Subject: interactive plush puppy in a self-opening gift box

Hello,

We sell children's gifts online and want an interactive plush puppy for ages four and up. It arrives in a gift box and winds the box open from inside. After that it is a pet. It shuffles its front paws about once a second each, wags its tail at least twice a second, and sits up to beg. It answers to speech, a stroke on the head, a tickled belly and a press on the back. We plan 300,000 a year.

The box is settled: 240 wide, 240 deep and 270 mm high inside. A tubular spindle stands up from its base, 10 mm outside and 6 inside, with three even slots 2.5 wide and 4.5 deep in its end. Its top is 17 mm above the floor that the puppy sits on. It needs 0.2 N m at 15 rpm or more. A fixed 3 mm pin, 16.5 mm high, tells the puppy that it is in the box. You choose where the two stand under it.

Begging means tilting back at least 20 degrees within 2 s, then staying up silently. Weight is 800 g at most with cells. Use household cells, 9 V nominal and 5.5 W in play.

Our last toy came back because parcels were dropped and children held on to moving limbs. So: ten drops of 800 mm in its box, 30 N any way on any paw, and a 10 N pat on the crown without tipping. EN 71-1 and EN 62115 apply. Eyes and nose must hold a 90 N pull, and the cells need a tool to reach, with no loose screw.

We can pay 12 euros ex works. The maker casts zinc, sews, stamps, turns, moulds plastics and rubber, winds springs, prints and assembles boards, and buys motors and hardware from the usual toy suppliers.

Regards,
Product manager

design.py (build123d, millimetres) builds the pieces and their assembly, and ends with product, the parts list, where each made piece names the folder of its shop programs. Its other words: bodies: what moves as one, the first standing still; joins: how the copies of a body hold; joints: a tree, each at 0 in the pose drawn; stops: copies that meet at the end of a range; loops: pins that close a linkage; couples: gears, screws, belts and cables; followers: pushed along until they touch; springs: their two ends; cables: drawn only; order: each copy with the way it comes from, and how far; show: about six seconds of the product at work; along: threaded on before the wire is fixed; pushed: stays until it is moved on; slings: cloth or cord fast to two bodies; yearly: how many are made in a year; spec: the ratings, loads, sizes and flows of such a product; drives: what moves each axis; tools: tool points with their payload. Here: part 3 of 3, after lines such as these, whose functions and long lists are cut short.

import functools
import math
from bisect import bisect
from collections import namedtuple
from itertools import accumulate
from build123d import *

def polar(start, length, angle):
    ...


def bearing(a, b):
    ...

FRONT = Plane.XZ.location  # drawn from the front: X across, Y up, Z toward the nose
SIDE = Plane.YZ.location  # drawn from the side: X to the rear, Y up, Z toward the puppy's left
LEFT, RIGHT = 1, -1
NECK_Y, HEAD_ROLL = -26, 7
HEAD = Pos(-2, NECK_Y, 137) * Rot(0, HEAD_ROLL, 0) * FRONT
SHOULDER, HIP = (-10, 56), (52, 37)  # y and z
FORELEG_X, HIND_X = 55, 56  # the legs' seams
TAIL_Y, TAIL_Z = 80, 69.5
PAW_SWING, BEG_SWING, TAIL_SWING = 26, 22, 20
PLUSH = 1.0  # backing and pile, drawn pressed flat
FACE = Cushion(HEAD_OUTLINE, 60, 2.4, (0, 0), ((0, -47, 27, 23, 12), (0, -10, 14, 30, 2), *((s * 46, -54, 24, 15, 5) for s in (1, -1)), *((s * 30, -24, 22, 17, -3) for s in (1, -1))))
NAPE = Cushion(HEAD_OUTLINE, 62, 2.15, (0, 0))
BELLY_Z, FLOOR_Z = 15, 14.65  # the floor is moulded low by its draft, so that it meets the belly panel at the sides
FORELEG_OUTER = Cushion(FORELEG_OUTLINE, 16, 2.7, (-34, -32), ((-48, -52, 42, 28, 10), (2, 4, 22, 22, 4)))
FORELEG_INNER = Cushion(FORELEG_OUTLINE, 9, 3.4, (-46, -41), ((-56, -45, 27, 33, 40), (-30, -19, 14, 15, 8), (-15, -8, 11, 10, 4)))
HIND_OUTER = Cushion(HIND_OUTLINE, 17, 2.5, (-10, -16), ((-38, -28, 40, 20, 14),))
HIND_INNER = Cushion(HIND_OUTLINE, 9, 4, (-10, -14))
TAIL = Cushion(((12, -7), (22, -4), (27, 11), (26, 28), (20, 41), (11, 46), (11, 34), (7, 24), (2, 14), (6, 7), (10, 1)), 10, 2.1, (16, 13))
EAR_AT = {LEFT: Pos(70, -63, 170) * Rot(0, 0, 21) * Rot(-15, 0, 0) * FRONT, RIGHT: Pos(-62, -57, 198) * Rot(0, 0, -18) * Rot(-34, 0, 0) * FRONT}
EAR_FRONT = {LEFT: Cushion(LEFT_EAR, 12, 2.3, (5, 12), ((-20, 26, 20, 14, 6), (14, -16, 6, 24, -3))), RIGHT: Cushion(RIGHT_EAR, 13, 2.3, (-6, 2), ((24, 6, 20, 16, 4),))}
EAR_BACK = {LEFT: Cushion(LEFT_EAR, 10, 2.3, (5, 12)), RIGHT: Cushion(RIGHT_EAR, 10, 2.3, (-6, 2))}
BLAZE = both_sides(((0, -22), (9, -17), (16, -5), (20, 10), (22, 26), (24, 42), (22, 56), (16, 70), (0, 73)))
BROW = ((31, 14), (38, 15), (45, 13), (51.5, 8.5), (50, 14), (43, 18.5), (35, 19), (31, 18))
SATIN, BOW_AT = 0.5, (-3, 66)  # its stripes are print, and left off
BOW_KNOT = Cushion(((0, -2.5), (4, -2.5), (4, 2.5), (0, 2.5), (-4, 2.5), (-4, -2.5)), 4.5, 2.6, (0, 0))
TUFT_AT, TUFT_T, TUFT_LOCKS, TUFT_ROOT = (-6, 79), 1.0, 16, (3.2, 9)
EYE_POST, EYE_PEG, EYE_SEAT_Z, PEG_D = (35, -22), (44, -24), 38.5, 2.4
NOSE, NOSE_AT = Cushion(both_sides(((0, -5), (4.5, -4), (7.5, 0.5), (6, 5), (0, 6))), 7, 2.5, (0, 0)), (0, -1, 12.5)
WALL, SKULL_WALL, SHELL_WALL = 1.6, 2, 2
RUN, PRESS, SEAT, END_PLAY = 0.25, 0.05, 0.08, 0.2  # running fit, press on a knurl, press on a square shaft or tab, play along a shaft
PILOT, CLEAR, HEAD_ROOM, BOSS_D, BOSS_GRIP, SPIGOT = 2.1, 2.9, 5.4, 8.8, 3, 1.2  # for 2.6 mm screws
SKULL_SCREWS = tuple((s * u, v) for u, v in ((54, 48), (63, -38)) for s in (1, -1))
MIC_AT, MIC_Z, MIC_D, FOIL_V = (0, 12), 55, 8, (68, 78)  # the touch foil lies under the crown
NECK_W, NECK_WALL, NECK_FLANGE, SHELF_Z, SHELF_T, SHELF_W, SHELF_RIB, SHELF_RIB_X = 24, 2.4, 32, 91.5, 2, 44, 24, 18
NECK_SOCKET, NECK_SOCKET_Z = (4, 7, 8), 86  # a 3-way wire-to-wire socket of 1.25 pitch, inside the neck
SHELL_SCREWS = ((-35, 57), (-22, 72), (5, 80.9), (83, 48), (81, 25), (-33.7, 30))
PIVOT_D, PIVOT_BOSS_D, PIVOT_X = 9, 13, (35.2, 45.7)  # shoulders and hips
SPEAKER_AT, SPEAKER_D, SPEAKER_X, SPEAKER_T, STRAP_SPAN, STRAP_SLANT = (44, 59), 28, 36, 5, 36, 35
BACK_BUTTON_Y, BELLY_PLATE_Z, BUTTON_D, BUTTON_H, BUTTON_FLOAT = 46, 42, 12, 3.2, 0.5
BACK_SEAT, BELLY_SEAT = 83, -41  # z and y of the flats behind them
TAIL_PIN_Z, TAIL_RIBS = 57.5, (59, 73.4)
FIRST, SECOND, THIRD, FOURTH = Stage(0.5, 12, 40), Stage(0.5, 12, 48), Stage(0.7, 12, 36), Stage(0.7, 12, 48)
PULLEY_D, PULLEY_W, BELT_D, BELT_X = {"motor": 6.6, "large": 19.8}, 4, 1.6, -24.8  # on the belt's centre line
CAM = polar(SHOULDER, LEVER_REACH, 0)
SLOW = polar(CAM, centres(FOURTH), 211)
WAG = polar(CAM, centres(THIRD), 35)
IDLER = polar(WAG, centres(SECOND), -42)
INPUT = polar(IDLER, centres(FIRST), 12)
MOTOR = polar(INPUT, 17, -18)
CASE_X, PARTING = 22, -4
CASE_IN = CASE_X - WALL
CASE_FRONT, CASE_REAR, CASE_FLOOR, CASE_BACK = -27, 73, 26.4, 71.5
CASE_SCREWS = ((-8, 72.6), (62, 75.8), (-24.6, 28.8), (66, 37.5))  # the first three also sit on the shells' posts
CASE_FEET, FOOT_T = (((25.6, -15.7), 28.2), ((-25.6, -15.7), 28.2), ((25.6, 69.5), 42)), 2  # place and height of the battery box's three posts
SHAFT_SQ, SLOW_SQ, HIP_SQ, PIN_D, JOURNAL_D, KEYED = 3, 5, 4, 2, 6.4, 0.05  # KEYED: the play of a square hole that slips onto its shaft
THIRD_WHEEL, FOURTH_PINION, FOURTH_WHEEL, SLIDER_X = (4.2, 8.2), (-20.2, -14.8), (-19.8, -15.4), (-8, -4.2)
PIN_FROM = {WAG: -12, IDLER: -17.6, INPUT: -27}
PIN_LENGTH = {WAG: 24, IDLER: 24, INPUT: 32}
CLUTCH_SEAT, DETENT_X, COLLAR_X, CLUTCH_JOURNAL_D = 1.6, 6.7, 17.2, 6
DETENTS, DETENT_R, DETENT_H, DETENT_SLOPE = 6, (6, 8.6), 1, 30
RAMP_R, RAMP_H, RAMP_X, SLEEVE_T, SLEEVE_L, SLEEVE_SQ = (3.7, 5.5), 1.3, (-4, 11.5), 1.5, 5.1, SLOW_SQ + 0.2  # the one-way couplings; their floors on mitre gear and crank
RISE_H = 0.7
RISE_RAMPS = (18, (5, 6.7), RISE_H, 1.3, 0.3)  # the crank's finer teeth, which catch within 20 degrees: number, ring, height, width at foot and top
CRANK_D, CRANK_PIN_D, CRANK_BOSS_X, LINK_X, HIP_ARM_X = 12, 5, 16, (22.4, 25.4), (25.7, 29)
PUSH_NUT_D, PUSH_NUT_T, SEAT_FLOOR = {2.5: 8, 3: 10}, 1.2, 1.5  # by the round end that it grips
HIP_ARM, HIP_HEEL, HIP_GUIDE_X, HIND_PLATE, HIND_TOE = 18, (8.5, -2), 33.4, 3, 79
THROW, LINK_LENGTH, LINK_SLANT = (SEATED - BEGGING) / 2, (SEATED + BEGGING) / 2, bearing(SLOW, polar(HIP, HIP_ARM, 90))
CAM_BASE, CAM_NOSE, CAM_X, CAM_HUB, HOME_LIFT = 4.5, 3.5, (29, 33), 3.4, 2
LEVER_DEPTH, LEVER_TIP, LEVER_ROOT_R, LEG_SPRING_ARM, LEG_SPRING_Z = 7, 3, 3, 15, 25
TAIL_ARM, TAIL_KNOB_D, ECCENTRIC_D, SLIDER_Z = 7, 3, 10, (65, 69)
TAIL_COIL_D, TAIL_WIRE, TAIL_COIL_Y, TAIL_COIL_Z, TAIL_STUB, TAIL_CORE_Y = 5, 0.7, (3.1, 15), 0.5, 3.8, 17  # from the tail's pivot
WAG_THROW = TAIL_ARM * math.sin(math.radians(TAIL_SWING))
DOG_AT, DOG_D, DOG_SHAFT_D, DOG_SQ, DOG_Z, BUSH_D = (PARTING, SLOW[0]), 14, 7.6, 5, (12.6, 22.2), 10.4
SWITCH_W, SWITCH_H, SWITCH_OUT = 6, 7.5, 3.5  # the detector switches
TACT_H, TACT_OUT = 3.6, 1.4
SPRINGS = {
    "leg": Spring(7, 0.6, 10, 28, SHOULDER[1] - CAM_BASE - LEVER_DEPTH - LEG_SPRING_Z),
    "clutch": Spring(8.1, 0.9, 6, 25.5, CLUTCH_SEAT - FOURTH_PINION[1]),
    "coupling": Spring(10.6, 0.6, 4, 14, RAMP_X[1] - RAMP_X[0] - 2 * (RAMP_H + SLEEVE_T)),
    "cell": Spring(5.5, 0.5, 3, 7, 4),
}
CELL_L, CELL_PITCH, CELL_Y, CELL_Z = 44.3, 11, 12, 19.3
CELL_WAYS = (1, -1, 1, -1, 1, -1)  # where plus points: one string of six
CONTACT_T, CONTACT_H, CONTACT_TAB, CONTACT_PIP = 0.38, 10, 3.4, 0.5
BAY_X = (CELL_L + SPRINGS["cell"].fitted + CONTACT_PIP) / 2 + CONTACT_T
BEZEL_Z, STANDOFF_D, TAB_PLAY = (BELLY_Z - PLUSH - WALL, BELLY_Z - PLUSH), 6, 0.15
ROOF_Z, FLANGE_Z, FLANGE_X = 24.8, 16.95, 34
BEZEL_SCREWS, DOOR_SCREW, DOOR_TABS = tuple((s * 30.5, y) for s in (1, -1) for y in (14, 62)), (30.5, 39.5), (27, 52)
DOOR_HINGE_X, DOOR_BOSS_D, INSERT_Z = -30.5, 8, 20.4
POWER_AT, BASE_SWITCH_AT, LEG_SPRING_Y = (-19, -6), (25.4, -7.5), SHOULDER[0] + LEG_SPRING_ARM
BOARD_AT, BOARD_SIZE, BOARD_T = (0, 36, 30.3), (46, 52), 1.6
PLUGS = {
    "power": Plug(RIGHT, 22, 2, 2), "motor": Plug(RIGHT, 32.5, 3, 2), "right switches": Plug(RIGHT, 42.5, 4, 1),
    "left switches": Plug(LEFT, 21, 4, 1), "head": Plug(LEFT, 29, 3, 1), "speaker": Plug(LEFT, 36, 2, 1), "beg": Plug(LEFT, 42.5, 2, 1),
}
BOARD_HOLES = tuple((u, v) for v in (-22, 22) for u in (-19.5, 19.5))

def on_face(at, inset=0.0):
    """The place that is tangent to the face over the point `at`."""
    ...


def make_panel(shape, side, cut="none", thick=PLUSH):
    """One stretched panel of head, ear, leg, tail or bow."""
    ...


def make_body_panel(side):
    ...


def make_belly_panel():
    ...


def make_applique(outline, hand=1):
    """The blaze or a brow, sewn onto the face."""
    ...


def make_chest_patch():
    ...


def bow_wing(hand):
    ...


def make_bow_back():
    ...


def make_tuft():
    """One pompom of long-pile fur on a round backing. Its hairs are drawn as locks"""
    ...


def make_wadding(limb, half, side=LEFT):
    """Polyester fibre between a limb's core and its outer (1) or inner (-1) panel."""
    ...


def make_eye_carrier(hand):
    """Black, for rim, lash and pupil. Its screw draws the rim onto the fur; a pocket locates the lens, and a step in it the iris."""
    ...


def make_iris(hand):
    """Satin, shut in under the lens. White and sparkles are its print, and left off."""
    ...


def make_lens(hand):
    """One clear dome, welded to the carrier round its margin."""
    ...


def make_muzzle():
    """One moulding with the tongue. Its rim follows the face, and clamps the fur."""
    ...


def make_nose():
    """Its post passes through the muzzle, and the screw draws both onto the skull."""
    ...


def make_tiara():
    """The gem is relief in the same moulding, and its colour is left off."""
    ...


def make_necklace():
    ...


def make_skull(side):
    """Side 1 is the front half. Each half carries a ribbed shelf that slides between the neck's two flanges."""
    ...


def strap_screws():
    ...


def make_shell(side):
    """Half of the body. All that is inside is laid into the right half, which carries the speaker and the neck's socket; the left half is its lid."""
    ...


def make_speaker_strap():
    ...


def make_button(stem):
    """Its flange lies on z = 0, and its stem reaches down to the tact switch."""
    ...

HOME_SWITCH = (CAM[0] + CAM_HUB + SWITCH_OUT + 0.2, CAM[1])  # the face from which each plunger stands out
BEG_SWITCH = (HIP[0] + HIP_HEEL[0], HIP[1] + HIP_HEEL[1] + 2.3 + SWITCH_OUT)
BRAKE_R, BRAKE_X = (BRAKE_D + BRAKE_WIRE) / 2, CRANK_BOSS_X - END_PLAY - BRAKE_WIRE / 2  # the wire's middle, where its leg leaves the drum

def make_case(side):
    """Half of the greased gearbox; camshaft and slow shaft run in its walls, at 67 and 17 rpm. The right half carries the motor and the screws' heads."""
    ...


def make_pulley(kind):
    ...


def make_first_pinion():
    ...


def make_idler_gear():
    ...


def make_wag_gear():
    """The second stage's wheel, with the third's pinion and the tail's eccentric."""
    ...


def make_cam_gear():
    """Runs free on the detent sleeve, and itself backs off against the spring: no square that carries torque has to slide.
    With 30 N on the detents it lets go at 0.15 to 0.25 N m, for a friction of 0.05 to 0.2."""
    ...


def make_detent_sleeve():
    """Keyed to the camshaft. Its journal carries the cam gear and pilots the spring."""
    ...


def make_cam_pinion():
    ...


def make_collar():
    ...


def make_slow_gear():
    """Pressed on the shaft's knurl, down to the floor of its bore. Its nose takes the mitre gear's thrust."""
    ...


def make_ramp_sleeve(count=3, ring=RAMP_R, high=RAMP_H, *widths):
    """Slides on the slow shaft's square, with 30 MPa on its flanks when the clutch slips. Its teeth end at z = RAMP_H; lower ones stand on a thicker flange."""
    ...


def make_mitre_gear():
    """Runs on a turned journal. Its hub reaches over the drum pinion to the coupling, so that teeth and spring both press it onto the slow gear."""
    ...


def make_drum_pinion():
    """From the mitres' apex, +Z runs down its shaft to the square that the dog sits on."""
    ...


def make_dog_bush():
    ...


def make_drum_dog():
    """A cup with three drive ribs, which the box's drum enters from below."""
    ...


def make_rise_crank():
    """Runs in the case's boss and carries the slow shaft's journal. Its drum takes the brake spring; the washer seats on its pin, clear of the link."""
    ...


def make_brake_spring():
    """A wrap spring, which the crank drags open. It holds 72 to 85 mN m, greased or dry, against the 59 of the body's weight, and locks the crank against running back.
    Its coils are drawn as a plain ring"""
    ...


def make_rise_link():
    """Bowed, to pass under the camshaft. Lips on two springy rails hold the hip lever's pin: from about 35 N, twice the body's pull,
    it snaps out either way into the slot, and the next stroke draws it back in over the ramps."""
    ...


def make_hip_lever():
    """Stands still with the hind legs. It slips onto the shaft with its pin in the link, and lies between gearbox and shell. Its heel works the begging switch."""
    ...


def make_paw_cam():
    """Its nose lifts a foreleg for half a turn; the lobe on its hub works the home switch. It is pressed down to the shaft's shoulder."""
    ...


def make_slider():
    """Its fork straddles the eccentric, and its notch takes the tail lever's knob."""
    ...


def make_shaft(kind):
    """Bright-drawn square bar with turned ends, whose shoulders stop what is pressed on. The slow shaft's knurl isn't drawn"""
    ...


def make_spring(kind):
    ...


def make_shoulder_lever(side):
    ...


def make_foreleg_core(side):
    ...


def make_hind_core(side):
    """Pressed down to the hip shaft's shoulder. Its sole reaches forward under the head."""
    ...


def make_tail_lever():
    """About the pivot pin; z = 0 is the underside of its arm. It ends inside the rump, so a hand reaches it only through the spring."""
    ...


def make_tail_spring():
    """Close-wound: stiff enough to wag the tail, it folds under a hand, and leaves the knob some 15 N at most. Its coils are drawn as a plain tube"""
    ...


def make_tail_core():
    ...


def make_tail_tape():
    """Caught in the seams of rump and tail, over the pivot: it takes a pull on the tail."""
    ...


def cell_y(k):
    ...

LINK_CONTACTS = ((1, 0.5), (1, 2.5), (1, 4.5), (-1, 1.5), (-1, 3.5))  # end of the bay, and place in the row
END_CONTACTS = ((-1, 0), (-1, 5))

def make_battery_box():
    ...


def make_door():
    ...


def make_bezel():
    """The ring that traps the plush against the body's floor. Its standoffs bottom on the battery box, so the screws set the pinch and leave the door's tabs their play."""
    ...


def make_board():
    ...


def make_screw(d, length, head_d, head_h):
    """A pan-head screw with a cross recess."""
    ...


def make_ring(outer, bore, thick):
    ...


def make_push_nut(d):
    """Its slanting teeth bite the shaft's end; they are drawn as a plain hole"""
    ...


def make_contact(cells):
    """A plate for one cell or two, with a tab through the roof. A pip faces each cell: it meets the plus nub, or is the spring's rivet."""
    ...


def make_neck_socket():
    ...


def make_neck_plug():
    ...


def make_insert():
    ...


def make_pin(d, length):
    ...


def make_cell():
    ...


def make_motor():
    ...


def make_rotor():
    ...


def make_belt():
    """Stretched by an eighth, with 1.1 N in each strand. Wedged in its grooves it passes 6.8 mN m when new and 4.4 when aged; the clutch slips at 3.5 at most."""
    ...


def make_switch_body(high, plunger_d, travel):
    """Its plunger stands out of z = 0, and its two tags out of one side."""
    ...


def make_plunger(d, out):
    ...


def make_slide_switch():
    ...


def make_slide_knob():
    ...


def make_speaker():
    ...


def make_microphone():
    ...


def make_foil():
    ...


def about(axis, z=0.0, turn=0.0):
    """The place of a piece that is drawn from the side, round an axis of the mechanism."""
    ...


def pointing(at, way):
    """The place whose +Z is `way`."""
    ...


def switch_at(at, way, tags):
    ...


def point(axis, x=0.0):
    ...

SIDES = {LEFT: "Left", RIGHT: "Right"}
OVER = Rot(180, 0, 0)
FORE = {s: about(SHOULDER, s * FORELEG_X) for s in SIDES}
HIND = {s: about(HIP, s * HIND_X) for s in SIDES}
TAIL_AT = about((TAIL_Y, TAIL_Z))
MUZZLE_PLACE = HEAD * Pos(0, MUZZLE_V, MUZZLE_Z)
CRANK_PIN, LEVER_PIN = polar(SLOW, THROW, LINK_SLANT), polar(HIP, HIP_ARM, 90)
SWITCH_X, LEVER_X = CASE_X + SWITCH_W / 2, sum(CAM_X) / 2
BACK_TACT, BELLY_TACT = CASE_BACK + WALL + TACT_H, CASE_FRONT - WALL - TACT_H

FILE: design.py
BACK_STEM, BELLY_STEM = BACK_SEAT - BUTTON_FLOAT - BACK_TACT - TACT_OUT, BELLY_TACT - TACT_OUT - BELLY_SEAT - BUTTON_FLOAT
BOX_TOP = FLANGE_Z + WALL
DETECTORS = (
    switch_at(point(HOME_SWITCH, -SWITCH_X), (0, -1, 0), (0, 0, 1)),
    switch_at(point(BEG_SWITCH, SWITCH_X), (0, 0, -1), (1, 0, 0)),
    switch_at((*BASE_SWITCH_AT, BOX_TOP), (0, 0, -1), (0, 1, 0)),
)
PRESSED = (HOME_LIFT - 0.2, 0, 0)  # how far each stands pressed in
TACTS = (switch_at((0, BACK_BUTTON_Y, BACK_TACT), (0, 0, 1), (-1, 0, 0)), switch_at((0, BELLY_TACT, BELLY_PLATE_Z), (0, -1, 0), (1, 0, 0)))
CELL_END = BAY_X - CONTACT_T
NECK_SOCKET_AT = Pos(NECK_WALL + (NECK_SOCKET[0] - NECK_W) / 2 + 0.1, NECK_Y, NECK_SOCKET_Z)


def contact_at(end, k):
    return Plane((end * BAY_X, cell_y(k), ROOF_Z), x_dir=(0, -end, 0), z_dir=(-end, 0, 0)).location


if __name__ == "__main__":
    bow, tuft = HEAD * on_face(BOW_AT, -PLUSH), HEAD * on_face(TUFT_AT)
    paw_cam, link_contact, end_contact, cell = make_paw_cam(), make_contact(2), make_contact(1), make_cell()
    leg_spring, cell_spring, gear_pin = make_spring("leg"), make_spring("cell"), make_pin(PIN_D, PIN_LENGTH[WAG])
    long_screw, screw, small_screw = make_screw(2.6, 10, 4.9, 2.15), make_screw(2.6, 8, 4.9, 2.15), make_screw(2.2, 6.5, 4.2, 1.8)
    detector, plunger = make_switch_body(SWITCH_H, 2, SWITCH_OUT), make_plunger(2, SWITCH_OUT)
    tact, tact_stem = make_switch_body(TACT_H, 3.4, 0.3), make_plunger(3.4, TACT_OUT)
    cam_nut, hip_nut, bezel_screw = *map(make_push_nut, PUSH_NUT_D), make_screw(2.6, 12, 4.9, 2.15)
    assembly = Compound(children=[
        HEAD * make_panel(FACE, 1, "face"),  # Face panel-1
        HEAD * make_panel(NAPE, -1, "nape"),  # Nape panel-1
        HEAD * make_applique(BLAZE),  # Blaze-1
        HEAD * make_applique(BROW, LEFT),  # Left brow-1
        HEAD * make_applique(BROW, RIGHT),  # Right brow-1
        EAR_AT[LEFT] * make_panel(EAR_FRONT[LEFT], 1),  # Left ear front-1
        EAR_AT[LEFT] * make_panel(EAR_BACK[LEFT], -1, "left ear"),  # Left ear back-1
        EAR_AT[RIGHT] * make_panel(EAR_FRONT[RIGHT], 1),  # Right ear front-1
        EAR_AT[RIGHT] * make_panel(EAR_BACK[RIGHT], -1, "right ear"),  # Right ear back-1
        tuft * make_tuft(),  # Tuft-1
        bow * make_bow_back(),  # Bow back-1
        bow * Pos(0, 0, SATIN) * make_panel(bow_wing(LEFT), 1, thick=SATIN),  # Left bow wing-1
        bow * Pos(0, 0, SATIN) * make_panel(bow_wing(RIGHT), 1, thick=SATIN),  # Right bow wing-1
        bow * Pos(0, 0, SATIN) * make_panel(BOW_KNOT, 1, thick=SATIN),  # Bow knot-1
        HEAD * make_tiara(),  # Tiara-1
        HEAD * make_eye_carrier(LEFT),  # Left eye carrier-1
        HEAD * make_eye_carrier(RIGHT),  # Right eye carrier-1
        HEAD * make_iris(LEFT),  # Left iris-1
        HEAD * make_iris(RIGHT),  # Right iris-1
        HEAD * make_lens(LEFT),  # Left eye lens-1
        HEAD * make_lens(RIGHT),  # Right eye lens-1
        MUZZLE_PLACE * make_muzzle(),  # Muzzle-1
        MUZZLE_PLACE * make_nose(),  # Nose-1
        HEAD * make_skull(1),  # Front skull-1
        HEAD * make_skull(-1),  # Rear skull-1
        HEAD * make_foil(),  # Touch foil-1
        HEAD * Pos(*MIC_AT, MIC_Z) * make_microphone(),  # Microphone-1
        *[HEAD * Pos(s * EYE_POST[0], EYE_POST[1], EYE_SEAT_Z - WALL) * OVER * screw for s in SIDES],  # Face screw
        MUZZLE_PLACE * Pos(*NOSE_AT[:2], -WALL) * OVER * screw,  # Face screw-3
        *[HEAD * Pos(*at, -BOSS_GRIP) * OVER * long_screw for at in SKULL_SCREWS],  # Skull screw
        SIDE * make_body_panel(LEFT),  # Left body panel-1
        SIDE * make_body_panel(RIGHT),  # Right body panel-1
        Pos(0, 0, BELLY_Z - PLUSH) * make_belly_panel(),  # Belly panel-1
        FRONT * make_chest_patch(),  # Chest patch-1
        FRONT * make_necklace(),  # Necklace-1
        SIDE * make_shell(LEFT),  # Left body shell-1
        SIDE * make_shell(RIGHT),  # Right body shell-1
        *[about(at, -BOSS_GRIP) * OVER * long_screw for at in SHELL_SCREWS],  # Shell screw
        about(SPEAKER_AT, -SPEAKER_X) * OVER * make_speaker(),  # Speaker-1
        about(SPEAKER_AT, SPEAKER_T - SPEAKER_X, STRAP_SLANT) * OVER * make_speaker_strap(),  # Speaker strap-1
        *[about(at, SPEAKER_T - SPEAKER_X + 1.8) * small_screw for at in strap_screws()],  # Strap screw
        NECK_SOCKET_AT * make_neck_socket(),  # Neck socket-1
        NECK_SOCKET_AT * make_neck_plug(),  # Neck plug-1
        Pos(0, BACK_BUTTON_Y, BACK_SEAT - BUTTON_FLOAT) * make_button(BACK_STEM),  # Back button-1
        pointing((0, BELLY_SEAT + BUTTON_FLOAT, BELLY_PLATE_Z), (0, -1, 0)) * make_button(BELLY_STEM),  # Belly plate-1
        *[place * tact for place in TACTS],  # Tact switch
        *[place * tact_stem for place in TACTS],  # Tact switch stem
        SIDE * make_case(LEFT),  # Left gearbox half-1
        SIDE * make_case(RIGHT),  # Right gearbox half-1
        *[about(at, PARTING - BOSS_GRIP) * OVER * long_screw for at in CASE_SCREWS],  # Gearbox screw
        *[Pos(*at, z + FOOT_T) * screw for at, z in CASE_FEET],  # Foot screw
        about(MOTOR, -CASE_IN) * OVER * make_motor(),  # Motor-1
        about(MOTOR, -CASE_IN) * OVER * make_rotor(),  # Motor rotor-1
        about(MOTOR, BELT_X) * make_pulley("motor"),  # Motor pulley-1
        about(INPUT, BELT_X) * make_pulley("large"),  # Large pulley-1
        about(INPUT, BELT_X, bearing(INPUT, MOTOR)) * make_belt(),  # Belt-1
        about(INPUT, PIN_FROM[INPUT]) * make_pin(PIN_D, PIN_LENGTH[INPUT]),  # Input shaft-1
        *[about(at, PIN_FROM[at]) * gear_pin for at in (IDLER, WAG)],  # Gear pin
        about(INPUT) * make_first_pinion(),  # First pinion-1
        about(IDLER) * make_idler_gear(),  # Idler gear-1
        about(WAG) * make_wag_gear(),  # Wag gear-1
        about(WAG, SLIDER_X[0]) * make_slider(),  # Tail slider-1
        about(CAM) * make_shaft("cam"),  # Camshaft-1
        about(CAM) * make_cam_gear(),  # Cam gear-1
        about(CAM) * make_detent_sleeve(),  # Detent sleeve-1
        about(CAM, FOURTH_PINION[1]) * make_spring("clutch"),  # Clutch spring-1
        about(CAM) * make_cam_pinion(),  # Cam pinion-1
        about(CAM) * make_collar(),  # Collar-1
        about(CAM, 0, 180) * paw_cam,  # Paw cam-1
        about(CAM) * OVER * paw_cam,  # Paw cam-2
        *[about(CAM) * turn * Pos(0, 0, CAM_X[1]) * cam_nut for turn in (Location(), OVER)],  # Cam push nut
        about(SLOW) * make_shaft("slow"),  # Slow shaft-1
        about(SLOW) * make_slow_gear(),  # Slow gear-1
        about(SLOW, RAMP_X[0] + RAMP_H) * OVER * make_ramp_sleeve(),  # Ramp sleeve-1
        about(SLOW, RAMP_X[1] - RAMP_H) * make_ramp_sleeve(*RISE_RAMPS),  # Rise sleeve-1
        about(SLOW, RAMP_X[0] + RAMP_H + SLEEVE_T) * make_spring("coupling"),  # Coupling spring-1
        about(SLOW, PARTING) * OVER * make_mitre_gear(),  # Mitre gear-1
        Pos(point(SLOW, PARTING)) * OVER * make_drum_pinion(),  # Drum pinion-1
        Pos(*DOG_AT) * make_dog_bush(),  # Dog bush-1
        Pos(*DOG_AT) * make_drum_dog(),  # Drum dog-1
        Pos(*DOG_AT, DOG_Z[1] - 4.4) * OVER * small_screw,  # Dog screw-1
        about(SLOW) * make_rise_crank(),  # Rise crank-1
        about(CRANK_PIN, LINK_X[0], LINK_SLANT) * make_rise_link(),  # Rise link-1
        about(SLOW, BRAKE_X) * make_brake_spring(),  # Brake spring-1
        about(CRANK_PIN, LINK_X[1] + END_PLAY) * make_ring(7, 3.2, 0.5),  # Crank washer-1
        about(CRANK_PIN, LINK_X[1] + END_PLAY + 0.5) * small_screw,  # Crank screw-1
        *[place * detector for place in DETECTORS],  # Detector switch
        *[place * Pos(0, 0, -depth) * plunger for place, depth in zip(DETECTORS, PRESSED)],  # Detector plunger
        about(SHOULDER) * make_shoulder_lever(LEFT),  # Left shoulder lever-1
        about(SHOULDER) * make_shoulder_lever(RIGHT),  # Right shoulder lever-1
        *[Pos(s * LEVER_X, LEG_SPRING_Y, LEG_SPRING_Z) * leg_spring for s in SIDES],  # Leg spring
        FORE[LEFT] * make_foreleg_core(LEFT),  # Left foreleg core-1
        FORE[RIGHT] * make_foreleg_core(RIGHT),  # Right foreleg core-1
        *[pointing(point(SHOULDER, s * (PIVOT_X[1] + END_PLAY + 7)), (s, 0, 0)) * screw for s in SIDES],  # Shoulder screw
        FORE[LEFT] * make_panel(FORELEG_OUTER, LEFT),  # Left foreleg outer panel-1
        FORE[LEFT] * make_panel(FORELEG_INNER, RIGHT, "foreleg"),  # Left foreleg inner panel-1
        FORE[RIGHT] * make_panel(FORELEG_OUTER, RIGHT),  # Right foreleg outer panel-1
        FORE[RIGHT] * make_panel(FORELEG_INNER, LEFT, "foreleg"),  # Right foreleg inner panel-1
        FORE[LEFT] * make_wadding("foreleg", 1, LEFT),  # Left foreleg outer wadding-1
        FORE[LEFT] * make_wadding("foreleg", -1, LEFT),  # Left foreleg inner wadding-1
        FORE[RIGHT] * make_wadding("foreleg", 1, RIGHT),  # Right foreleg outer wadding-1
        FORE[RIGHT] * make_wadding("foreleg", -1, RIGHT),  # Right foreleg inner wadding-1
        about(HIP) * make_shaft("hip"),  # Hip shaft-1
        about(HIP) * make_hip_lever(),  # Hip lever-1
        HIND[LEFT] * make_hind_core(LEFT),  # Left hind core-1
        HIND[RIGHT] * make_hind_core(RIGHT),  # Right hind core-1
        *[about(HIP) * turn * Pos(0, 0, HIND_X + HIND_PLATE / 2) * hip_nut for turn in (Location(), OVER)],  # Hip push nut
        HIND[LEFT] * make_panel(HIND_OUTER, LEFT),  # Left hind outer panel-1
        HIND[LEFT] * make_panel(HIND_INNER, RIGHT, "hind"),  # Left hind inner panel-1
        HIND[RIGHT] * make_panel(HIND_OUTER, RIGHT),  # Right hind outer panel-1
        HIND[RIGHT] * make_panel(HIND_INNER, LEFT, "hind"),  # Right hind inner panel-1
        HIND[LEFT] * make_wadding("hind", 1, LEFT),  # Left hind outer wadding-1
        HIND[LEFT] * make_wadding("hind", -1, LEFT),  # Left hind inner wadding-1
        HIND[RIGHT] * make_wadding("hind", 1, RIGHT),  # Right hind outer wadding-1
        HIND[RIGHT] * make_wadding("hind", -1, RIGHT),  # Right hind inner wadding-1

        Pos(0, TAIL_Y, TAIL_PIN_Z) * make_pin(2.5, 18),  # Tail pin-1
        Pos(0, TAIL_Y, TAIL_Z) * make_tail_lever(),  # Tail lever-1
        pointing((0, TAIL_Y + TAIL_COIL_Y[0], TAIL_Z + TAIL_COIL_Z), (0, 1, 0)) * make_tail_spring(),  # Tail spring-1
        TAIL_AT * make_tail_core(),  # Tail core-1
        TAIL_AT * Pos(0, 0, -SATIN / 2) * make_tail_tape(),  # Tail tape-1
        TAIL_AT * make_panel(TAIL, LEFT, "tail"),  # Left tail panel-1
        TAIL_AT * make_panel(TAIL, RIGHT, "tail"),  # Right tail panel-1
        TAIL_AT * make_wadding("tail", 1, LEFT),  # Left tail wadding-1
        TAIL_AT * make_wadding("tail", 1, RIGHT),  # Right tail wadding-1
        make_battery_box(),  # Battery box-1
        *[contact_at(*at) * link_contact for at in LINK_CONTACTS],  # Link contact
        *[contact_at(*at) * end_contact for at in END_CONTACTS],  # End contact
        *[pointing((-way * CELL_END, cell_y(k), CELL_Z), (way, 0, 0)) * cell_spring for k, way in enumerate(CELL_WAYS)],  # Cell spring
        *[pointing((way * (CELL_END - CONTACT_PIP - CELL_L), cell_y(k), CELL_Z), (way, 0, 0)) * cell for k, way in enumerate(CELL_WAYS)],  # Cell
        make_bezel(),  # Bezel-1
        *[Pos(*at, BEZEL_Z[0]) * OVER * bezel_screw for at in BEZEL_SCREWS],  # Bezel screw
        make_door(),  # Battery door-1
        Pos(*DOOR_SCREW, BEZEL_Z[0]) * OVER * make_screw(2.5, 8, 5, 2.1),  # Door screw-1
        Pos(*DOOR_SCREW, BEZEL_Z[1] + 0.2) * make_ring(4.6, 2.45, 0.5),  # Screw retainer-1
        Pos(*DOOR_SCREW, INSERT_Z) * make_insert(),  # Door insert-1
        Pos(*POWER_AT, BOX_TOP) * make_slide_switch(),  # Power switch-1
        Pos(POWER_AT[0], POWER_AT[1] + 1.5, BOX_TOP) * make_slide_knob(),  # Power switch knob-1
        Pos(BOARD_AT) * make_board(),  # Main board-1
        *[Pos(BOARD_AT) * Pos(*at, BOARD_T) * small_screw for at in BOARD_HOLES],  # Board screw
    ])


def made(material, finish, *names):
    return {name: {"folder": name.lower().replace(" ", "_"), "material": material, "finish": finish} for name in names}


def bought(what, *names, **facts):
    return {name: {"bought": what, **facts} for name in names}


def pairs(*names):
    return [f"{side} {name}" for name in names for side in SIDES.values()]


def one(*names):
    return [name if name[-1].isdigit() else f"{name}-1" for name in names]


def many(name, count):
    return [f"{name}-{k + 1}" for k in range(count)]


PINK, MAGENTA, GOLD, SHELL_PINK, IVORY = "#f846cc fabric", "#ec129a fabric", "#d9a050 plastic", "#f25cc0 plastic", "#f1eee2 plastic"
FILL = dict(material="fabric", finish="white fabric")
PIECES = {
    **made("fabric", PINK, "Face panel", "Nape panel", "Belly panel", "Tail tape", *pairs("body panel", "foreleg outer panel", "foreleg inner panel", "hind outer panel", "hind inner panel", "tail panel")),
    **made("fabric", MAGENTA, *pairs("ear front", "ear back")),
    **made("fabric", "#d40a7c fabric", "Blaze", "Chest patch"),
    **made("fabric", "black fabric", *pairs("brow")),
    **made("fabric", "#5c4028 fabric", "Bow back", "Bow knot", *pairs("bow wing")),
    **made("TPE", GOLD, "Tiara", "Necklace"),
    **made("PC", "black plastic", *pairs("eye carrier")),
    **made("fabric", "#9890d8 fabric", *pairs("iris")),
    **made("PC", "clear", *pairs("eye lens")),
    **made("ABS", "#ffb0d8 plastic", "Muzzle"),
    **made("ABS", "#454050 plastic", "Nose"),
    **made("ABS", SHELL_PINK, "Front skull", "Rear skull", "Battery box", "Bezel", "Battery door", "Back button", "Belly plate", "Speaker strap", *pairs("body shell", "foreleg core", "hind core")),
    **made("ABS", "#e6dcb4 plastic", *pairs("gearbox half")),
    **made("PA6", SHELL_PINK, "Tail lever", "Tail core"),
    **made("acetal (POM)", IVORY, "Motor pulley", "Large pulley", "Idler gear", "Cam gear", "Collar", "Slow gear", "Ramp sleeve", "Rise sleeve", "Drum pinion", "Paw cam", "Rise link", "Drum dog", "Tail slider"),
    **made("PA6", "#d8dce0 plastic", "First pinion", "Wag gear", "Cam pinion", "Detent sleeve", "Mitre gear", "Dog bush", "Rise crank", "Hip lever", *pairs("shoulder lever")),
    **made("steel C45", "nickel", "Camshaft", "Slow shaft", "Hip shaft"),
    **made("spring steel", "nickel", "Leg spring", "Clutch spring", "Coupling spring", "Brake spring", "Tail spring"),
    **made("FR4", "green", "Main board"),
    **bought("TAPPING 2.6x10", "Skull screw", "Shell screw", "Gearbox screw"),
    **bought("TAPPING 2.6x12", "Bezel screw"),
    **bought("TAPPING 2.6x8", "Face screw", "Shoulder screw", "Foot screw"),
    **bought("TAPPING 2.2x6.5", "Strap screw", "Dog screw", "Board screw", "Crank screw"),
    **bought("ISO7045 M2.5x8", "Door screw"),
    **bought("INSERT M2.5x4", "Door insert"),
    **bought("nylon screw retainer for M2.5, 4.6 x 0.5", "Screw retainer", finish="white plastic", material="PA6", grams=0.01),
    **bought("ISO7089 M3", "Crank washer"),
    **bought("push-on retaining clip for 2.5 mm shaft", "Cam push nut", finish="blackened steel", material="spring steel", grams=0.1),
    **bought("push-on retaining clip for 3 mm shaft", "Hip push nut", finish="blackened steel", material="spring steel", grams=0.2),
    **bought("ISO2338 2x24", "Gear pin"),
    **bought("steel axle 2 x 32, knurled at both seats", "Input shaft", finish="steel", material="steel", grams=0.8),  # the knurls aren't drawn
    **bought("ISO2338 2.5x18", "Tail pin"),
    **bought("CELL AAA", "Cell", grams=11.5),
    **bought("brushed DC motor, size 130, 6 to 9 V, 4.8 ohm, 4.8 mN m/A, knurled shaft", "Motor", finish="zinc steel", material="steel", grams=12),
    **bought("brushed DC motor, size 130, 6 to 9 V, 4.8 ohm, 4.8 mN m/A, knurled shaft", "Motor rotor", finish="steel", material="steel", grams=5),
    **bought("round rubber belt 1.6, 20.5 across inside", "Belt", finish="black rubber", material="rubber NBR", grams=0.2),
    **bought("contact plate with riveted spring, nickel-plated, 11 mm pitch", "Link contact", "End contact", "Cell spring", finish="nickel", material="spring steel", grams=0.3),
    **bought("wire-to-wire socket, 3-way, 1.25 pitch, keyed", "Neck socket", finish="white plastic", material="PA6", grams=0.2),
    **bought("wire-to-wire plug, 3-way, 1.25 pitch, keyed", "Neck plug", finish="white plastic", material="PA6", grams=0.1),
    **bought("pompom of long-pile fur, 25 mm pile", "Tuft", finish=MAGENTA, material="fabric", grams=1.5),
    **bought("speaker 28 mm 16 ohm 0.5 W", "Speaker", finish="zinc steel", material="steel", grams=6),
    **bought("electret microphone 6 mm in rubber sleeve", "Microphone", finish="black rubber", material="rubber", grams=0.4),
    **bought("adhesive copper foil 40 x 25 x 0.1", "Touch foil", finish="copper", material="copper", grams=0.7, flexible=True),
    **bought("detector switch 6 x 6, sprung plunger, 12 V 50 mA", "Detector switch", "Detector plunger", finish="black plastic", material="PA6", grams=0.2),
    **bought("tact switch 6 x 6 x 5, 12 V 50 mA", "Tact switch", "Tact switch stem", finish="black plastic", material="PA6", grams=0.1),
    **bought("slide switch 12 x 5.5, 12 V 2 A", "Power switch", "Power switch knob", finish="black plastic", material="PA6", grams=0.4),
    **{name: facts for kind, grams in (("foreleg outer", 3), ("foreleg inner", 4), ("hind outer", 3.5), ("hind inner", 1.5), ("tail", 0.3)) for name, facts in bought("polyester wadding", *pairs(f"{kind} wadding"), grams=grams, **FILL).items()},
}

X, Y, Z, MINUS_X, FORWARD, DOWN = [1, 0, 0], [0, 1, 0], [0, 0, 1], [-1, 0, 0], [0, -1, 0], [0, 0, -1]
EYE_PIECES = ("eye carrier", "iris", "eye lens")
BODIES = {
    "haunches": one("Hip shaft", "Hip lever", *pairs("hind core", "hind outer panel", "hind inner panel", "hind outer wadding", "hind inner wadding"), *many("Hip push nut", 2)),
    "trunk": [
        *one("Face panel", "Nape panel", "Blaze", "Bow back", "Bow knot", "Tiara", "Tuft", "Muzzle", "Nose", "Front skull", "Rear skull", "Touch foil", "Microphone", "Neck socket", "Neck plug"),
        *one(*pairs("brow", "ear front", "ear back", "bow wing", *EYE_PIECES, "body panel", "body shell", "gearbox half")),
        *one("Belly panel", "Chest patch", "Necklace", "Speaker", "Speaker strap", "Motor", "Belt", "Dog bush", "Brake spring", "Tail pin", "Tail tape", "Battery box", "Bezel", "Battery door", "Door screw", "Screw retainer", "Door insert", "Power switch", "Main board"),
        *many("Face screw", 3), *many("Skull screw", 4), *many("Shell screw", 6), *many("Strap screw", 2), *many("Gearbox screw", 4), *many("Foot screw", 3), *many("Bezel screw", 4), *many("Board screw", 4),
        *many("Tact switch", 2), *many("Detector switch", 3), *many("Gear pin", 2), *many("Leg spring", 2), *many("Link contact", 5), *many("End contact", 2), *many("Cell spring", 6), *many("Cell", 6),
    ],
    **{f"{name.lower()} foreleg": [f"{name} {piece}-1" for piece in ("shoulder lever", "foreleg core", "foreleg outer panel", "foreleg inner panel", "foreleg outer wadding", "foreleg inner wadding")] + [f"Shoulder screw-{k + 1}"] for k, name in enumerate(SIDES.values())},
    "tail": one("Tail lever", "Tail spring", "Tail core", *pairs("tail panel", "tail wadding")),
    "slider": one("Tail slider"),
    "rotor": one("Motor rotor", "Motor pulley"),
    "input shaft": one("Input shaft", "Large pulley", "First pinion"),
    "idler": one("Idler gear"),
    "wag gear": one("Wag gear"),
    "camshaft": one("Camshaft", "Clutch spring", "Cam pinion", "Detent sleeve", "Collar", *many("Paw cam", 2), *many("Cam push nut", 2)),
    "clutch": one("Cam gear"),
    "slow shaft": one("Slow shaft", "Slow gear", "Coupling spring"),
    "drum sleeve": ["Ramp sleeve-1"],
    "rise sleeve": ["Rise sleeve-1"],
    "mitre gear": one("Mitre gear"),
    "drum dog": one("Drum pinion", "Drum dog", "Dog screw"),
    "rise crank": one("Rise crank", "Crank washer", "Crank screw"),
    "rise link": one("Rise link"),
    "home plunger": ["Detector plunger-1"],
    "beg plunger": ["Detector plunger-2"],
    "base plunger": ["Detector plunger-3"],
    "back button": one("Back button", "Tact switch stem-1"),
    "belly plate": one("Belly plate", "Tact switch stem-2"),
    "power knob": one("Power switch knob"),
}


def joined(how, base, *others):
    return [[*one(other, base), how] for other in others]


JOINS = [
    # Seams are stitched through allowances, which also catch the roots of the ears; the panels are drawn edge to edge
    *joined("sew", "Face panel", "Nape panel", "Blaze", "Tuft", *pairs("brow", "ear back")),
    *joined("sew", "Nape panel", *pairs("body panel")),
    *joined("sew", "Tail tape", *pairs("body panel", "tail panel")),
    *joined("sew", "Face panel", "Left ear front"),
    *joined("sew", "Blaze", "Tiara", "Bow back"),
    *joined("sew", "Bow back", "Bow knot", *pairs("bow wing")),
    *joined("sew", "Left body panel", "Right body panel", "Belly panel", "Chest patch"),
    *joined("sew", "Right body panel", "Belly panel", "Chest patch"),
    *joined("sew", "Chest patch", "Necklace"),
    *joined("sew", "Left tail panel", "Right tail panel"),
    *(join for s in SIDES.values() for a, b in (("ear back", "ear front"), ("foreleg outer panel", "foreleg inner panel"), ("hind outer panel", "hind inner panel")) for join in joined("sew", f"{s} {a}", f"{s} {b}")),
    *(join for s in SIDES.values() for join in joined("weld", f"{s} eye carrier", f"{s} eye lens")),  # ultrasonically
    # The hems at throat, nape and collar are turned in and glued down.
    *joined("glue", "Rear skull", "Nape panel"),
    *(join for s in SIDES.values() for join in joined("glue", f"{s} body shell", f"{s} body panel")),
    *joined("glue", "Right body shell", "Neck socket"),
    *joined("press", "Neck socket", "Neck plug"),
    *joined("glue", "Front skull", "Face panel", "Touch foil"),
    *joined("glue", "Left gearbox half", "Detector switch-2", *many("Tact switch", 2)),
    *joined("glue", "Right gearbox half", "Detector switch-1"),
    *joined("glue", "Battery box", "Detector switch-3", "Power switch"),
    *joined("press", "Front skull", "Microphone"),
    *joined("press", "Motor rotor", "Motor pulley"),
    *joined("press", "Input shaft", "Large pulley", "First pinion"),
    *joined("press", "Camshaft", *many("Paw cam", 2)),
    *joined("press", "Slow shaft", "Slow gear"),
    *joined("press", "Hip shaft", *pairs("hind core")),
    *joined("press", "Tail spring", "Tail lever", "Tail core"),
    # The push nuts hold the cams, on which the clutch spring seats pinion, sleeve and collar, and the hind legs against a pull.
    *joined("clamp", "Camshaft", *many("Cam push nut", 2)),
    *joined("clamp", "Hip shaft", *many("Hip push nut", 2)),
    *joined("press", "Door screw", "Screw retainer"),  # it snaps into the thread
    *joined("press", "Battery box", "Door insert"),  # it is pressed in hot, and its knurl melts in
    *joined("press", "Battery box", *many("Link contact", 5), *many("End contact", 2)),  # each tab is then twisted over the roof
    # The contacts come with their springs riveted on.
    *([spring, plate, "stake"] for spring, plate in zip(many("Cell spring", 6), ("End contact-1", *(f"Link contact-{k}" for k in (1, 4, 2, 5, 3))))),
]


def hinge(name, at, axis=X, on="trunk", moves=None, **more):
    return {"name": name, "type": "hinge", "on": on, "moves": moves or name, "at": at, "axis": axis, **more}


def slide(name, at, axis, low, high, on="trunk", **more):
    return {"name": name, "type": "slide", "on": on, "moves": name, "at": at, "axis": axis, "range": [low, high], **more}


TACT_TRAVEL, KNOB_TRAVEL = 0.3, 3
JOINTS = [
    hinge("hip", point(HIP), MINUS_X, "haunches", "trunk", range=[0, BEG_SWING]),
    *(hinge(f"{name.lower()} shoulder", point(SHOULDER, s * sum(PIVOT_X) / 2), MINUS_X, moves=f"{name.lower()} foreleg", range=[0, PAW_SWING]) for s, name in SIDES.items()),
    hinge("tail", [0, TAIL_Y, TAIL_Z], Z, range=[-TAIL_SWING, TAIL_SWING]),
    hinge("rotor", point(MOTOR)),
    hinge("input shaft", point(INPUT)),
    hinge("idler", point(IDLER)),
    hinge("wag gear", point(WAG)),
    hinge("camshaft", point(CAM)),
    hinge("slow shaft", point(SLOW)),
    # The two one-way couplings: each is carried round by the slow shaft, and overruns only in the direction of its axis.
    hinge("drum freewheel", point(SLOW, RAMP_X[0]), X, "slow shaft", "mitre gear", holds_by=["Ramp sleeve-1", "Mitre gear-1"]),
    hinge("rise freewheel", point(SLOW, CASE_IN), MINUS_X, "slow shaft", "rise crank", holds_by=["Rise sleeve-1", "Rise crank-1"]),
    hinge("drum dog", [*DOG_AT, CASE_FLOOR], Z),
    hinge("rise link", point(CRANK_PIN, sum(LINK_X) / 2), on="rise crank"),
    slide("slider", [sum(SLIDER_X) / 2, CASE_REAR, sum(SLIDER_Z) / 2], Y, -WAG_THROW, WAG_THROW),
    slide("clutch", point(CAM, CLUTCH_SEAT), MINUS_X, 0, DETENT_H, "camshaft"),
    slide("drum sleeve", point(SLOW, RAMP_X[0]), X, 0, RAMP_H, "slow shaft"),
    slide("rise sleeve", point(SLOW, RAMP_X[1]), MINUS_X, 0, RISE_H, "slow shaft"),
    *(slide(name, list(place.position), [-v for v in Plane(place).z_dir], -depth, SWITCH_OUT - depth) for name, place, depth in zip(("home plunger", "beg plunger", "base plunger"), DETECTORS, PRESSED)),
    slide("back button", list(TACTS[0].position), DOWN, 0, TACT_TRAVEL),
    slide("belly plate", list(TACTS[1].position), Y, 0, TACT_TRAVEL),
    slide("power knob", [*POWER_AT, BOX_TOP], FORWARD, 0, KNOB_TRAVEL, holds_by=one("Power switch knob", "Power switch")),
]
UNITS = {"base plunger": ("Detector plunger-3", "Detector switch-3", SWITCH_OUT), "back button": ("Tact switch stem-1", "Tact switch-1", TACT_TRAVEL), "belly plate": ("Tact switch stem-2", "Tact switch-2", TACT_TRAVEL), "power knob": ("Power switch knob-1", "Power switch-1", KNOB_TRAVEL)}


def geared(follows, drive, ratio, *between):
    return {"follows": follows, "drive": drive, "ratio": ratio, "between": one(*between)}


COUPLES = [
    geared("wag gear", "camshaft", -THIRD.wheel / THIRD.pinion, "Wag gear", "Cam gear"),
    geared("idler", "wag gear", -SECOND.wheel / SECOND.pinion, "Idler gear", "Wag gear"),
    geared("input shaft", "idler", -FIRST.wheel / FIRST.pinion, "First pinion", "Idler gear"),
    {"follows": "rotor", "drive": "input shaft", "between": one("Motor pulley", "Large pulley"), "belt": "Belt-1"},
    geared("slow shaft", "camshaft", -FOURTH.pinion / FOURTH.wheel, "Slow gear", "Cam pinion"),
]


def put(names, way=None, travel=60, **more):
    return {"put": one(*names) if names[0][0] != "@" else names, **({"from": list(way), "travel": travel} if way else {}), **more}


def each(names, way, travel=60):
    return [put([name], way, travel) for name in names]


def group(name, first, *steps):
    return {"group": name, "steps": [put(first), *steps]}


def limb(name, side):
    """The core is fixed to its pivot and padded; the sock, sewn beforehand, is pulled over it."""
    word, out = f"{SIDES[side]} {name}", [side, 0, 0]
    keeper = f"{'Shoulder screw' if name == 'foreleg' else 'Hip push nut'}-{1 if side == LEFT else 2}"
    return [
        group(f"{word} sock", [f"{word} inner panel"], put([f"{word} outer panel"], out)),
        *each((f"{word} inner wadding", f"{word} core", keeper, f"{word} outer wadding"), out, 90), put([f"@{word} sock"], along=f"{word} core-1"),
    ]


BOW_UP, TUFT_UP = (Plane(HEAD * on_face(at)).z_dir for at in (BOW_AT, TUFT_AT))
ORDER = [
    group("slow shaft", ["Slow shaft"], *each(("Mitre gear", "Slow gear"), MINUS_X)),
    group("camshaft", ["Camshaft"], put(["Cam pinion"], MINUS_X)),
    group("input shaft", ["Input shaft"], put(["First pinion"], X)),
    group("drum drive", ["Drum pinion"], put(["Dog bush"], DOWN)),
    group("crank", ["Rise crank"], put(["Brake spring"], MINUS_X)),
    group("gearbox", ["Right gearbox half"],
          put(["Motor", "Motor rotor"], X), put(many("Gear pin", 2), X), *each(("@input shaft", "Idler gear", "@camshaft", "@slow shaft", "Clutch spring", "@drum drive"), X, 80),
          *each(("Ramp sleeve-1", "Coupling spring", "Rise sleeve", "@crank", "Tail slider", "Wag gear", "Cam gear", "Detent sleeve", "Collar", "Left gearbox half"), X),
          put(many("Gearbox screw", 4), MINUS_X), put(["Motor pulley", "Large pulley"], MINUS_X), put(["Belt"], in_place="wound"),
          put(["Detector switch-1", "Detector plunger-1"], MINUS_X), put(["Detector switch-2", "Detector plunger-2"], X),
          put(["Tact switch-1", "Tact switch stem-1"], Z), put(["Tact switch-2", "Tact switch stem-2"], FORWARD)),
    group("chassis", ["Battery box"],
          put(many("Link contact", 5) + many("End contact", 2) + many("Cell spring", 6), DOWN), put(["Door insert"], Z),
          put(["Power switch", "Power switch knob"], Z), put(["Detector switch-3", "Detector plunger-3"], Z), put(["Main board"], Z), put(many("Board screw", 4), Z),
          put(["@gearbox"], Z, 80), put(many("Foot screw", 3), Z), put(["Drum dog"], DOWN), put(["Dog screw"], DOWN),
          *each(("Rise link", "Crank washer", "Crank screw"), X), put(many("Leg spring", 2), Z),
          *each(("Paw cam-1", "Cam push nut-1", "Left shoulder lever"), X), *each(("Paw cam-2", "Cam push nut-2", "Right shoulder lever"), MINUS_X)),
    group("tail pivot", ["Tail lever"], put(["Tail pin"], Z)),
    # The skins are sewn by machine, with their trims, away from the toy.
    group("body skin", ["Left body panel"], put(["Right body panel"], MINUS_X), put(["Belly panel"], DOWN), *each(("Chest patch", "Necklace"), FORWARD)),
    group("bow", ["Bow back"], put(["Bow knot", *pairs("bow wing")], BOW_UP)),
    *(group(f"{s} ear", [f"{s} ear back"], put([f"{s} ear front"], FORWARD)) for s in SIDES.values()),
    group("face skin", ["Face panel"], *each(("Blaze", "Tiara"), FORWARD), put(pairs("brow"), FORWARD), *each(("@Left ear", "@Right ear"), FORWARD), put(["Tuft"], TUFT_UP), put(["@bow"], BOW_UP)),
    group("tail sock", ["Left tail panel"], *each(("Tail tape", "Right tail panel"), MINUS_X)),
    group("tail", ["Tail core"], put(["Tail spring"], FORWARD), put(["Left tail wadding"], X), put(["Right tail wadding"], MINUS_X), put(["@tail sock"], along="Tail core-1")),
    *(group(f"{s} eye", [f"{s} eye carrier"], *each([f"{s} {piece}" for piece in EYE_PIECES[1:]], FORWARD)) for s in SIDES.values()),
    group("face", ["Front skull"], put(["Touch foil", "Microphone"], Y, 80), put(["@face skin"], FORWARD, 100), *each(("@Left eye", "@Right eye", "Muzzle", "Nose"), FORWARD), put(many("Face screw", 3), Y, 80)),
    # The right shell lies open. All is laid into it and plugged in before the left one closes it.
    put(["Right body shell"]), *each(("Speaker", "Speaker strap"), X), put(many("Strap screw", 2), X), put(["@chassis"], X, 120),
    *each(("Hip shaft", "Hip lever"), X, 130), *each(("Back button", "Belly plate", "@tail pivot", "Neck socket", "Left body shell"), X, 80), put(many("Shell screw", 6), MINUS_X),
    put(["@body skin"], along="Right body shell-1"), put(["Bezel"], DOWN), put(many("Bezel screw", 4), DOWN), put(["Neck plug"], Z),
    put(["Rear skull"], path=[[0, 66, 0], [0, 0, 120]]), put(["@face"], FORWARD, 80), put(many("Skull screw", 4), Y, 140),
    put(["Nape panel"], path=[[0, 66, 0], [0, 0, 200]]),  # the head's closing seam
    *(step for name in ("hind", "foreleg") for side in SIDES for step in limb(name, side)), put(["@tail"], Y),
    put(many("Cell", 6), DOWN), put(["Screw retainer"], DOWN), put(["Battery door"], path=[[1.5, 0, -0.1], [0, 0, -30]], turn={"at": [DOOR_HINGE_X, 0, BEZEL_Z[1]], "axis": Y, "angle": 8}), put(["Door screw"], DOWN),
]


def wire(points, colour, d):
    points = [Vector(p) for p in points]
    ways = [((b - p).normalized() if b != p else Vector()) + ((p - a).normalized() if a != p else Vector()) for a, p, b in zip(points[:1] + points, points, points[1:] + points[-1:])]
    return {"d": d, "finish": f"{colour} plastic", "through": [["trunk", [round(v, 2) for v in p], [round(v, 2) for v in way.normalized()]] for p, way in zip(points, ways)]}


def pin(plug, number):
    """Where a wire enters its plug, and a point straight before it. Pin 1 is the rearmost on the right, the foremost on the left."""
    edge, y, pins, pitch = PLUGS[plug]
    return [Vector(edge * (BOARD_SIZE[0] / 2 + out), y + edge * pitch * (number - (pins + 1) / 2), BOARD_AT[2] + BOARD_T + 0.6 + 0.9 * pitch) for out in (-1.5, 1.5)]


def leads(plug, first, route, ends, colours, d=0.8, step=1):
    """Wires that run side by side from a plug along a route, and part for their terminals."""
    route, across, spread = [pin(plug, first)[1], *map(Vector, route)], Vector(0, PLUGS[plug].edge, 0), []
    for a, p, b in zip(route, route[1:], route[2:] + [Vector(ends[0][0])]):
        across = across.project_to_plane(Plane((0, 0, 0), z_dir=b - a)).normalized()
        spread.append((p, across))
    return [wire([*pin(plug, first + step * k), *(p + side * (d + 0.1) * (k - (len(ends) - 1) / 2) for p, side in spread), *end], colour, d) for k, (end, colour) in enumerate(zip(ends, colours))]


def tags(place, high):
    return [[(place * Pos(SWITCH_W / 2 + out, s * 1.6, 0.55 - high)).position for out in (3.5, 1.2)] for s in (1, -1)]


def tab(end, k):
    return (end * (BAY_X - CONTACT_T / 2), cell_y(k), ROOF_Z + 3.4)


def power_tag(k):
    return (POWER_AT[0] - 4.2, POWER_AT[1] + 3 * k, BOX_TOP + 4.2)


def motor_tag(s):
    return (27.6 - CASE_IN, MOTOR[0], MOTOR[1] + s * 8.4)


in_head = lambda *p: (HEAD * Pos(*p)).position
at_neck = lambda k, up: (NECK_SOCKET_AT * Pos(0, 1.25 * k, up)).position
HEAD_ENDS = (*((in_head(MIC_AT[0] + u, MIC_AT[1], MIC_Z - 10), in_head(MIC_AT[0] + u, MIC_AT[1], MIC_Z - 4)) for u in (-1.5, 1.5)), (in_head(0, 45, 25), (HEAD * on_face((0, FOIL_V[0] + 2), PLUSH + SKULL_WALL + 0.12)).position))
HEAD_SLACK = ((-7, -25, 112), (0, -5, 126), (15, 10, 145), (25, -2, 165), (20, -25, 160), (8, -42, 150))  # lets the face stand 100 mm off while it is plugged in
CABLES = [
    wire((tab(-1, 5), (-27.5, 63, 28), (-27.5, 40, 27.5), (-27.3, 16, 27.6), (-26.5, 5, 27.4), (-26.2, 0, 24), (-26.3, -5, 22.8), power_tag(0)), "red", 1.1),
    wire((power_tag(1), (-24.6, 0, 24.2), (-24.6, 4, 29), (-26, 10, 32), (-29, 17, 33), (-28, 22, 33.4), *pin("power", 1)[::-1]), "red", 1.1),
    wire((tab(-1, 0), (-28, 13, 29.5), (-29.5, 17, 31.5), (-27.5, 20.5, 33), *pin("power", 2)[::-1]), "black", 1.1),
    *leads("motor", 1, ((-29, 34, 33), (-31, 41, 30.5), (-30, 52, 30), (-27, 62, 31.5), (-17, 69, 31), (-2, 74, 33), (6, 76.3, 39), (8, 76.3, 44)),
           (((7, 74.5, 46.6), (7, 70, 46), motor_tag(-1)), ((9, 74.5, 47.4), (9, 71.8, 48.6), (9, 71.4, 56), (8.5, 68, 60.5), motor_tag(1))), ("red", "black"), 1.1, step=2),
    *leads("right switches", 1, ((-28.5, 42.5, 36), (-26.5, 37, 40.5), (-23.8, 32, 46), (-23.8, 32, 58), (-24, 33, 68), (-23.5, 39, 75), (-19, 45, 76), (-12, 46, 74.5)), tags(TACTS[0], TACT_H)[::-1], ("yellow", "yellow")),
    *leads("right switches", 3, ((-27.8, 38, 36.5), (-25, 32, 40), (-23.8, 30, 47), (-23.8, 30, 58), (-24.5, 29, 65), (-25, 26, 66.5)), tags(DETECTORS[0], SWITCH_H), ("blue", "blue")),
    *leads("left switches", 1, ((27.5, 17, 32.5), (25.5, 10, 32), (24.8, 2, 31.5), (25, -10, 32), (25, -20, 37), (22.6, -29.4, 40.5), (14, -31, 42)), tags(TACTS[1], TACT_H), ("green", "green")),
    *leads("left switches", 3, ((28.5, 21, 31.5), (29.5, 14, 29.5), (26, 8, 28.6), (24.8, 3, 27.5)), tags(DETECTORS[2], SWITCH_H), ("orange", "orange")),
    *leads("head", 1, ((28, 29, 35), (28.5, 29, 46), (28, 29, 56), (24, 29, 63), (23.8, 29, 69), (23.8, 25, 74.5), (23.8, 17, 75), (23.8, 8, 71.5), (24.5, -4, 65.5), (25, -12, 66), (20, -14.8, 71), (11, -15.5, 76.5), (5, -20, 79.5), (-2, -25, 79.5)),
           [(at_neck(k, -3.5), at_neck(k, 0)) for k in (-1, 0, 1)], ("red", "black", "white")),
    *(wire((at_neck(k, NECK_SOCKET[2] + 2), at_neck(k, NECK_SOCKET[2] + 8), *(Vector(p) + Vector(k, k, 0) for p in HEAD_SLACK), *end), colour, 0.8) for k, end, colour in zip((-1, 0, 1), HEAD_ENDS, ("red", "black", "white"))),
    *leads("speaker", 1, ((30, 36, 36), (31.5, 35, 50), (30, 38, 66), (25, 48, 75), (15, 54, 76), (0, 54.5, 76), (-15, 54, 76), (-25, 50, 76), (-29, 46, 75)),
           [((-31.5, SPEAKER_AT[0] + u, SPEAKER_AT[1] + 12), (2.5 - SPEAKER_X, SPEAKER_AT[0] + u, SPEAKER_AT[1] + 9.6)) for u in (-2, 2)], ("grey", "grey")),
    *leads("beg", 1, ((28, 44, 31), (30, 50, 29), (32, 58, 30.5), (34, 63, 37), (34.5, 62, 43)), tags(DETECTORS[1], SWITCH_H), ("violet", "violet")),
]
product = {
    "name": "Plush puppy",
    "yearly": 300000,
    "pieces": PIECES,
    "bodies": BODIES,
    "joins": JOINS,
    "joints": JOINTS,
    "stops": [{"joint": joint, "at": at, "between": [moving, fixed]} for joint, (moving, fixed, travel) in UNITS.items() for at in (0, travel)],
    "loops": [
        {"between": ["rise link", "haunches"], "at": point(LEVER_PIN, sum(LINK_X) / 2), "axis": X},
        {"between": ["slider", "wag gear"], "type": "slot", "at": point(polar(WAG, WAG_THROW, 90), sum(SLIDER_X) / 2), "axis": X, "along": Z},
        {"between": ["slider", "tail"], "type": "slot", "at": [-TAIL_ARM, TAIL_Y, sum(SLIDER_Z) / 2], "axis": Z, "along": X},
    ],
    "couples": COUPLES,
    "slings": [["Tail tape-1", "trunk", "tail"]],
    "followers": [
        {"joint": "left shoulder", "between": one("Left shoulder lever", "Paw cam-1"), "toward": -1},
        {"joint": "right shoulder", "between": one("Right shoulder lever", "Paw cam-2"), "toward": -1},
        {"joint": "clutch", "between": one("Cam gear", "Detent sleeve"), "toward": -1},
        {"joint": "drum sleeve", "between": one("Ramp sleeve-1", "Mitre gear"), "toward": -1},
        {"joint": "rise sleeve", "between": one("Rise sleeve", "Rise crank"), "toward": -1},
        {"joint": "drum dog", "between": one("Drum pinion", "Mitre gear"), "pushed": True},
        {"joint": "home plunger", "between": one("Detector plunger-1", "Paw cam-2"), "toward": -1},
        {"joint": "beg plunger", "between": one("Detector plunger-2", "Hip lever"), "toward": -1},
    ],
    "springs": [
        *({"copy": f"Leg spring-{k + 1}", "from": ["trunk", [s * LEVER_X, LEG_SPRING_Y, LEG_SPRING_Z]], "to": [f"{name.lower()} foreleg", [s * LEVER_X, LEG_SPRING_Y, LEG_SPRING_Z + SPRINGS["leg"].fitted]]} for k, (s, name) in enumerate(SIDES.items())),
        {"copy": "Clutch spring-1", "from": ["camshaft", point(CAM, FOURTH_PINION[1])], "to": ["clutch", point(CAM, CLUTCH_SEAT)]},
        {"copy": "Coupling spring-1", "from": ["drum sleeve", point(SLOW, RAMP_X[0] + RAMP_H + SLEEVE_T)], "to": ["rise sleeve", point(SLOW, RAMP_X[1] - RAMP_H - SLEEVE_T)]},
    ],
    # The one motor gives 2 mN m at 8000 rpm on 6.4 V and 0.49 A; belt and gears pass on 60% of it to the camshaft, whose clutch slips at about 0.2 N m.
    # Stalled on spent cells it still takes 0.96 A and gives 0.31 N m there, so the clutch goes first. A held tail or hip gives way at its own spring or link.
    # Every axis hangs on it: the forelegs by their cams, the tail by its eccentric, and hip (0.31 N m of weight) and drum by the slow shaft.
    "drives": [{"joint": "camshaft", "by": one("Motor", "Motor rotor"), "rated": 0.14, "peak": 0.2, "speed": 400}],
    # Supply: six AAA cells in series, 9 V, 1.4 A at most, through the power switch to plug J1, a 1.1 A resettable fuse and a MOSFET against reversed cells.
    # 9 V rail: an H-bridge of four 4 A MOSFETs to the motor (J2, 0.49 A, 0.96 to 1.35 A stalled), behind its own 0.65 A resettable fuse; the controller reads its shunt and cuts a stall.
    # A second bridge pulses the speaker through 34 ohm (J6, 0.18 A and 0.26 W at most).
    # 3.3 V rail, 30 mA, from an MCP1703A: controller, sound memory, microphone and touch foil (J5, by the neck's plug),
    # home switch and back button (J3), belly and base switches (J4), begging switch (J7).
    "cables": CABLES,
    "tools": [{"on": f"{name} foreleg core-1", "at": [s * FORELEG_X, SHOULDER[0] - 64, SHOULDER[1] - 46], "payload_kg": 0} for s, name in SIDES.items()],
    "order": ORDER,
    # Forward, the motor shuffles the paws, wags the tail and winds the drum; in reverse the puppy sits up to beg, and sinks back again.
    "show": [
        {"move": {"camshaft": -960, "rise freewheel": 240}, "seconds": 2.4, "steady": True},
        {"move": {"camshaft": -240, "drum freewheel": 180, "rise freewheel": 240}, "seconds": 1.8, "steady": True},
        {"move": {"camshaft": 480, "drum freewheel": 360, "rise freewheel": 240}, "seconds": 1.8, "steady": True},
    ],
    "spec": {"size": [205, 210, 240], "grams": 717, "volts": 9, "watts": 5.5,
             "loads": [{"on": copy, "newtons": 90, "way": FORWARD} for copy in one(*pairs("eye lens"), "Nose")]},
}
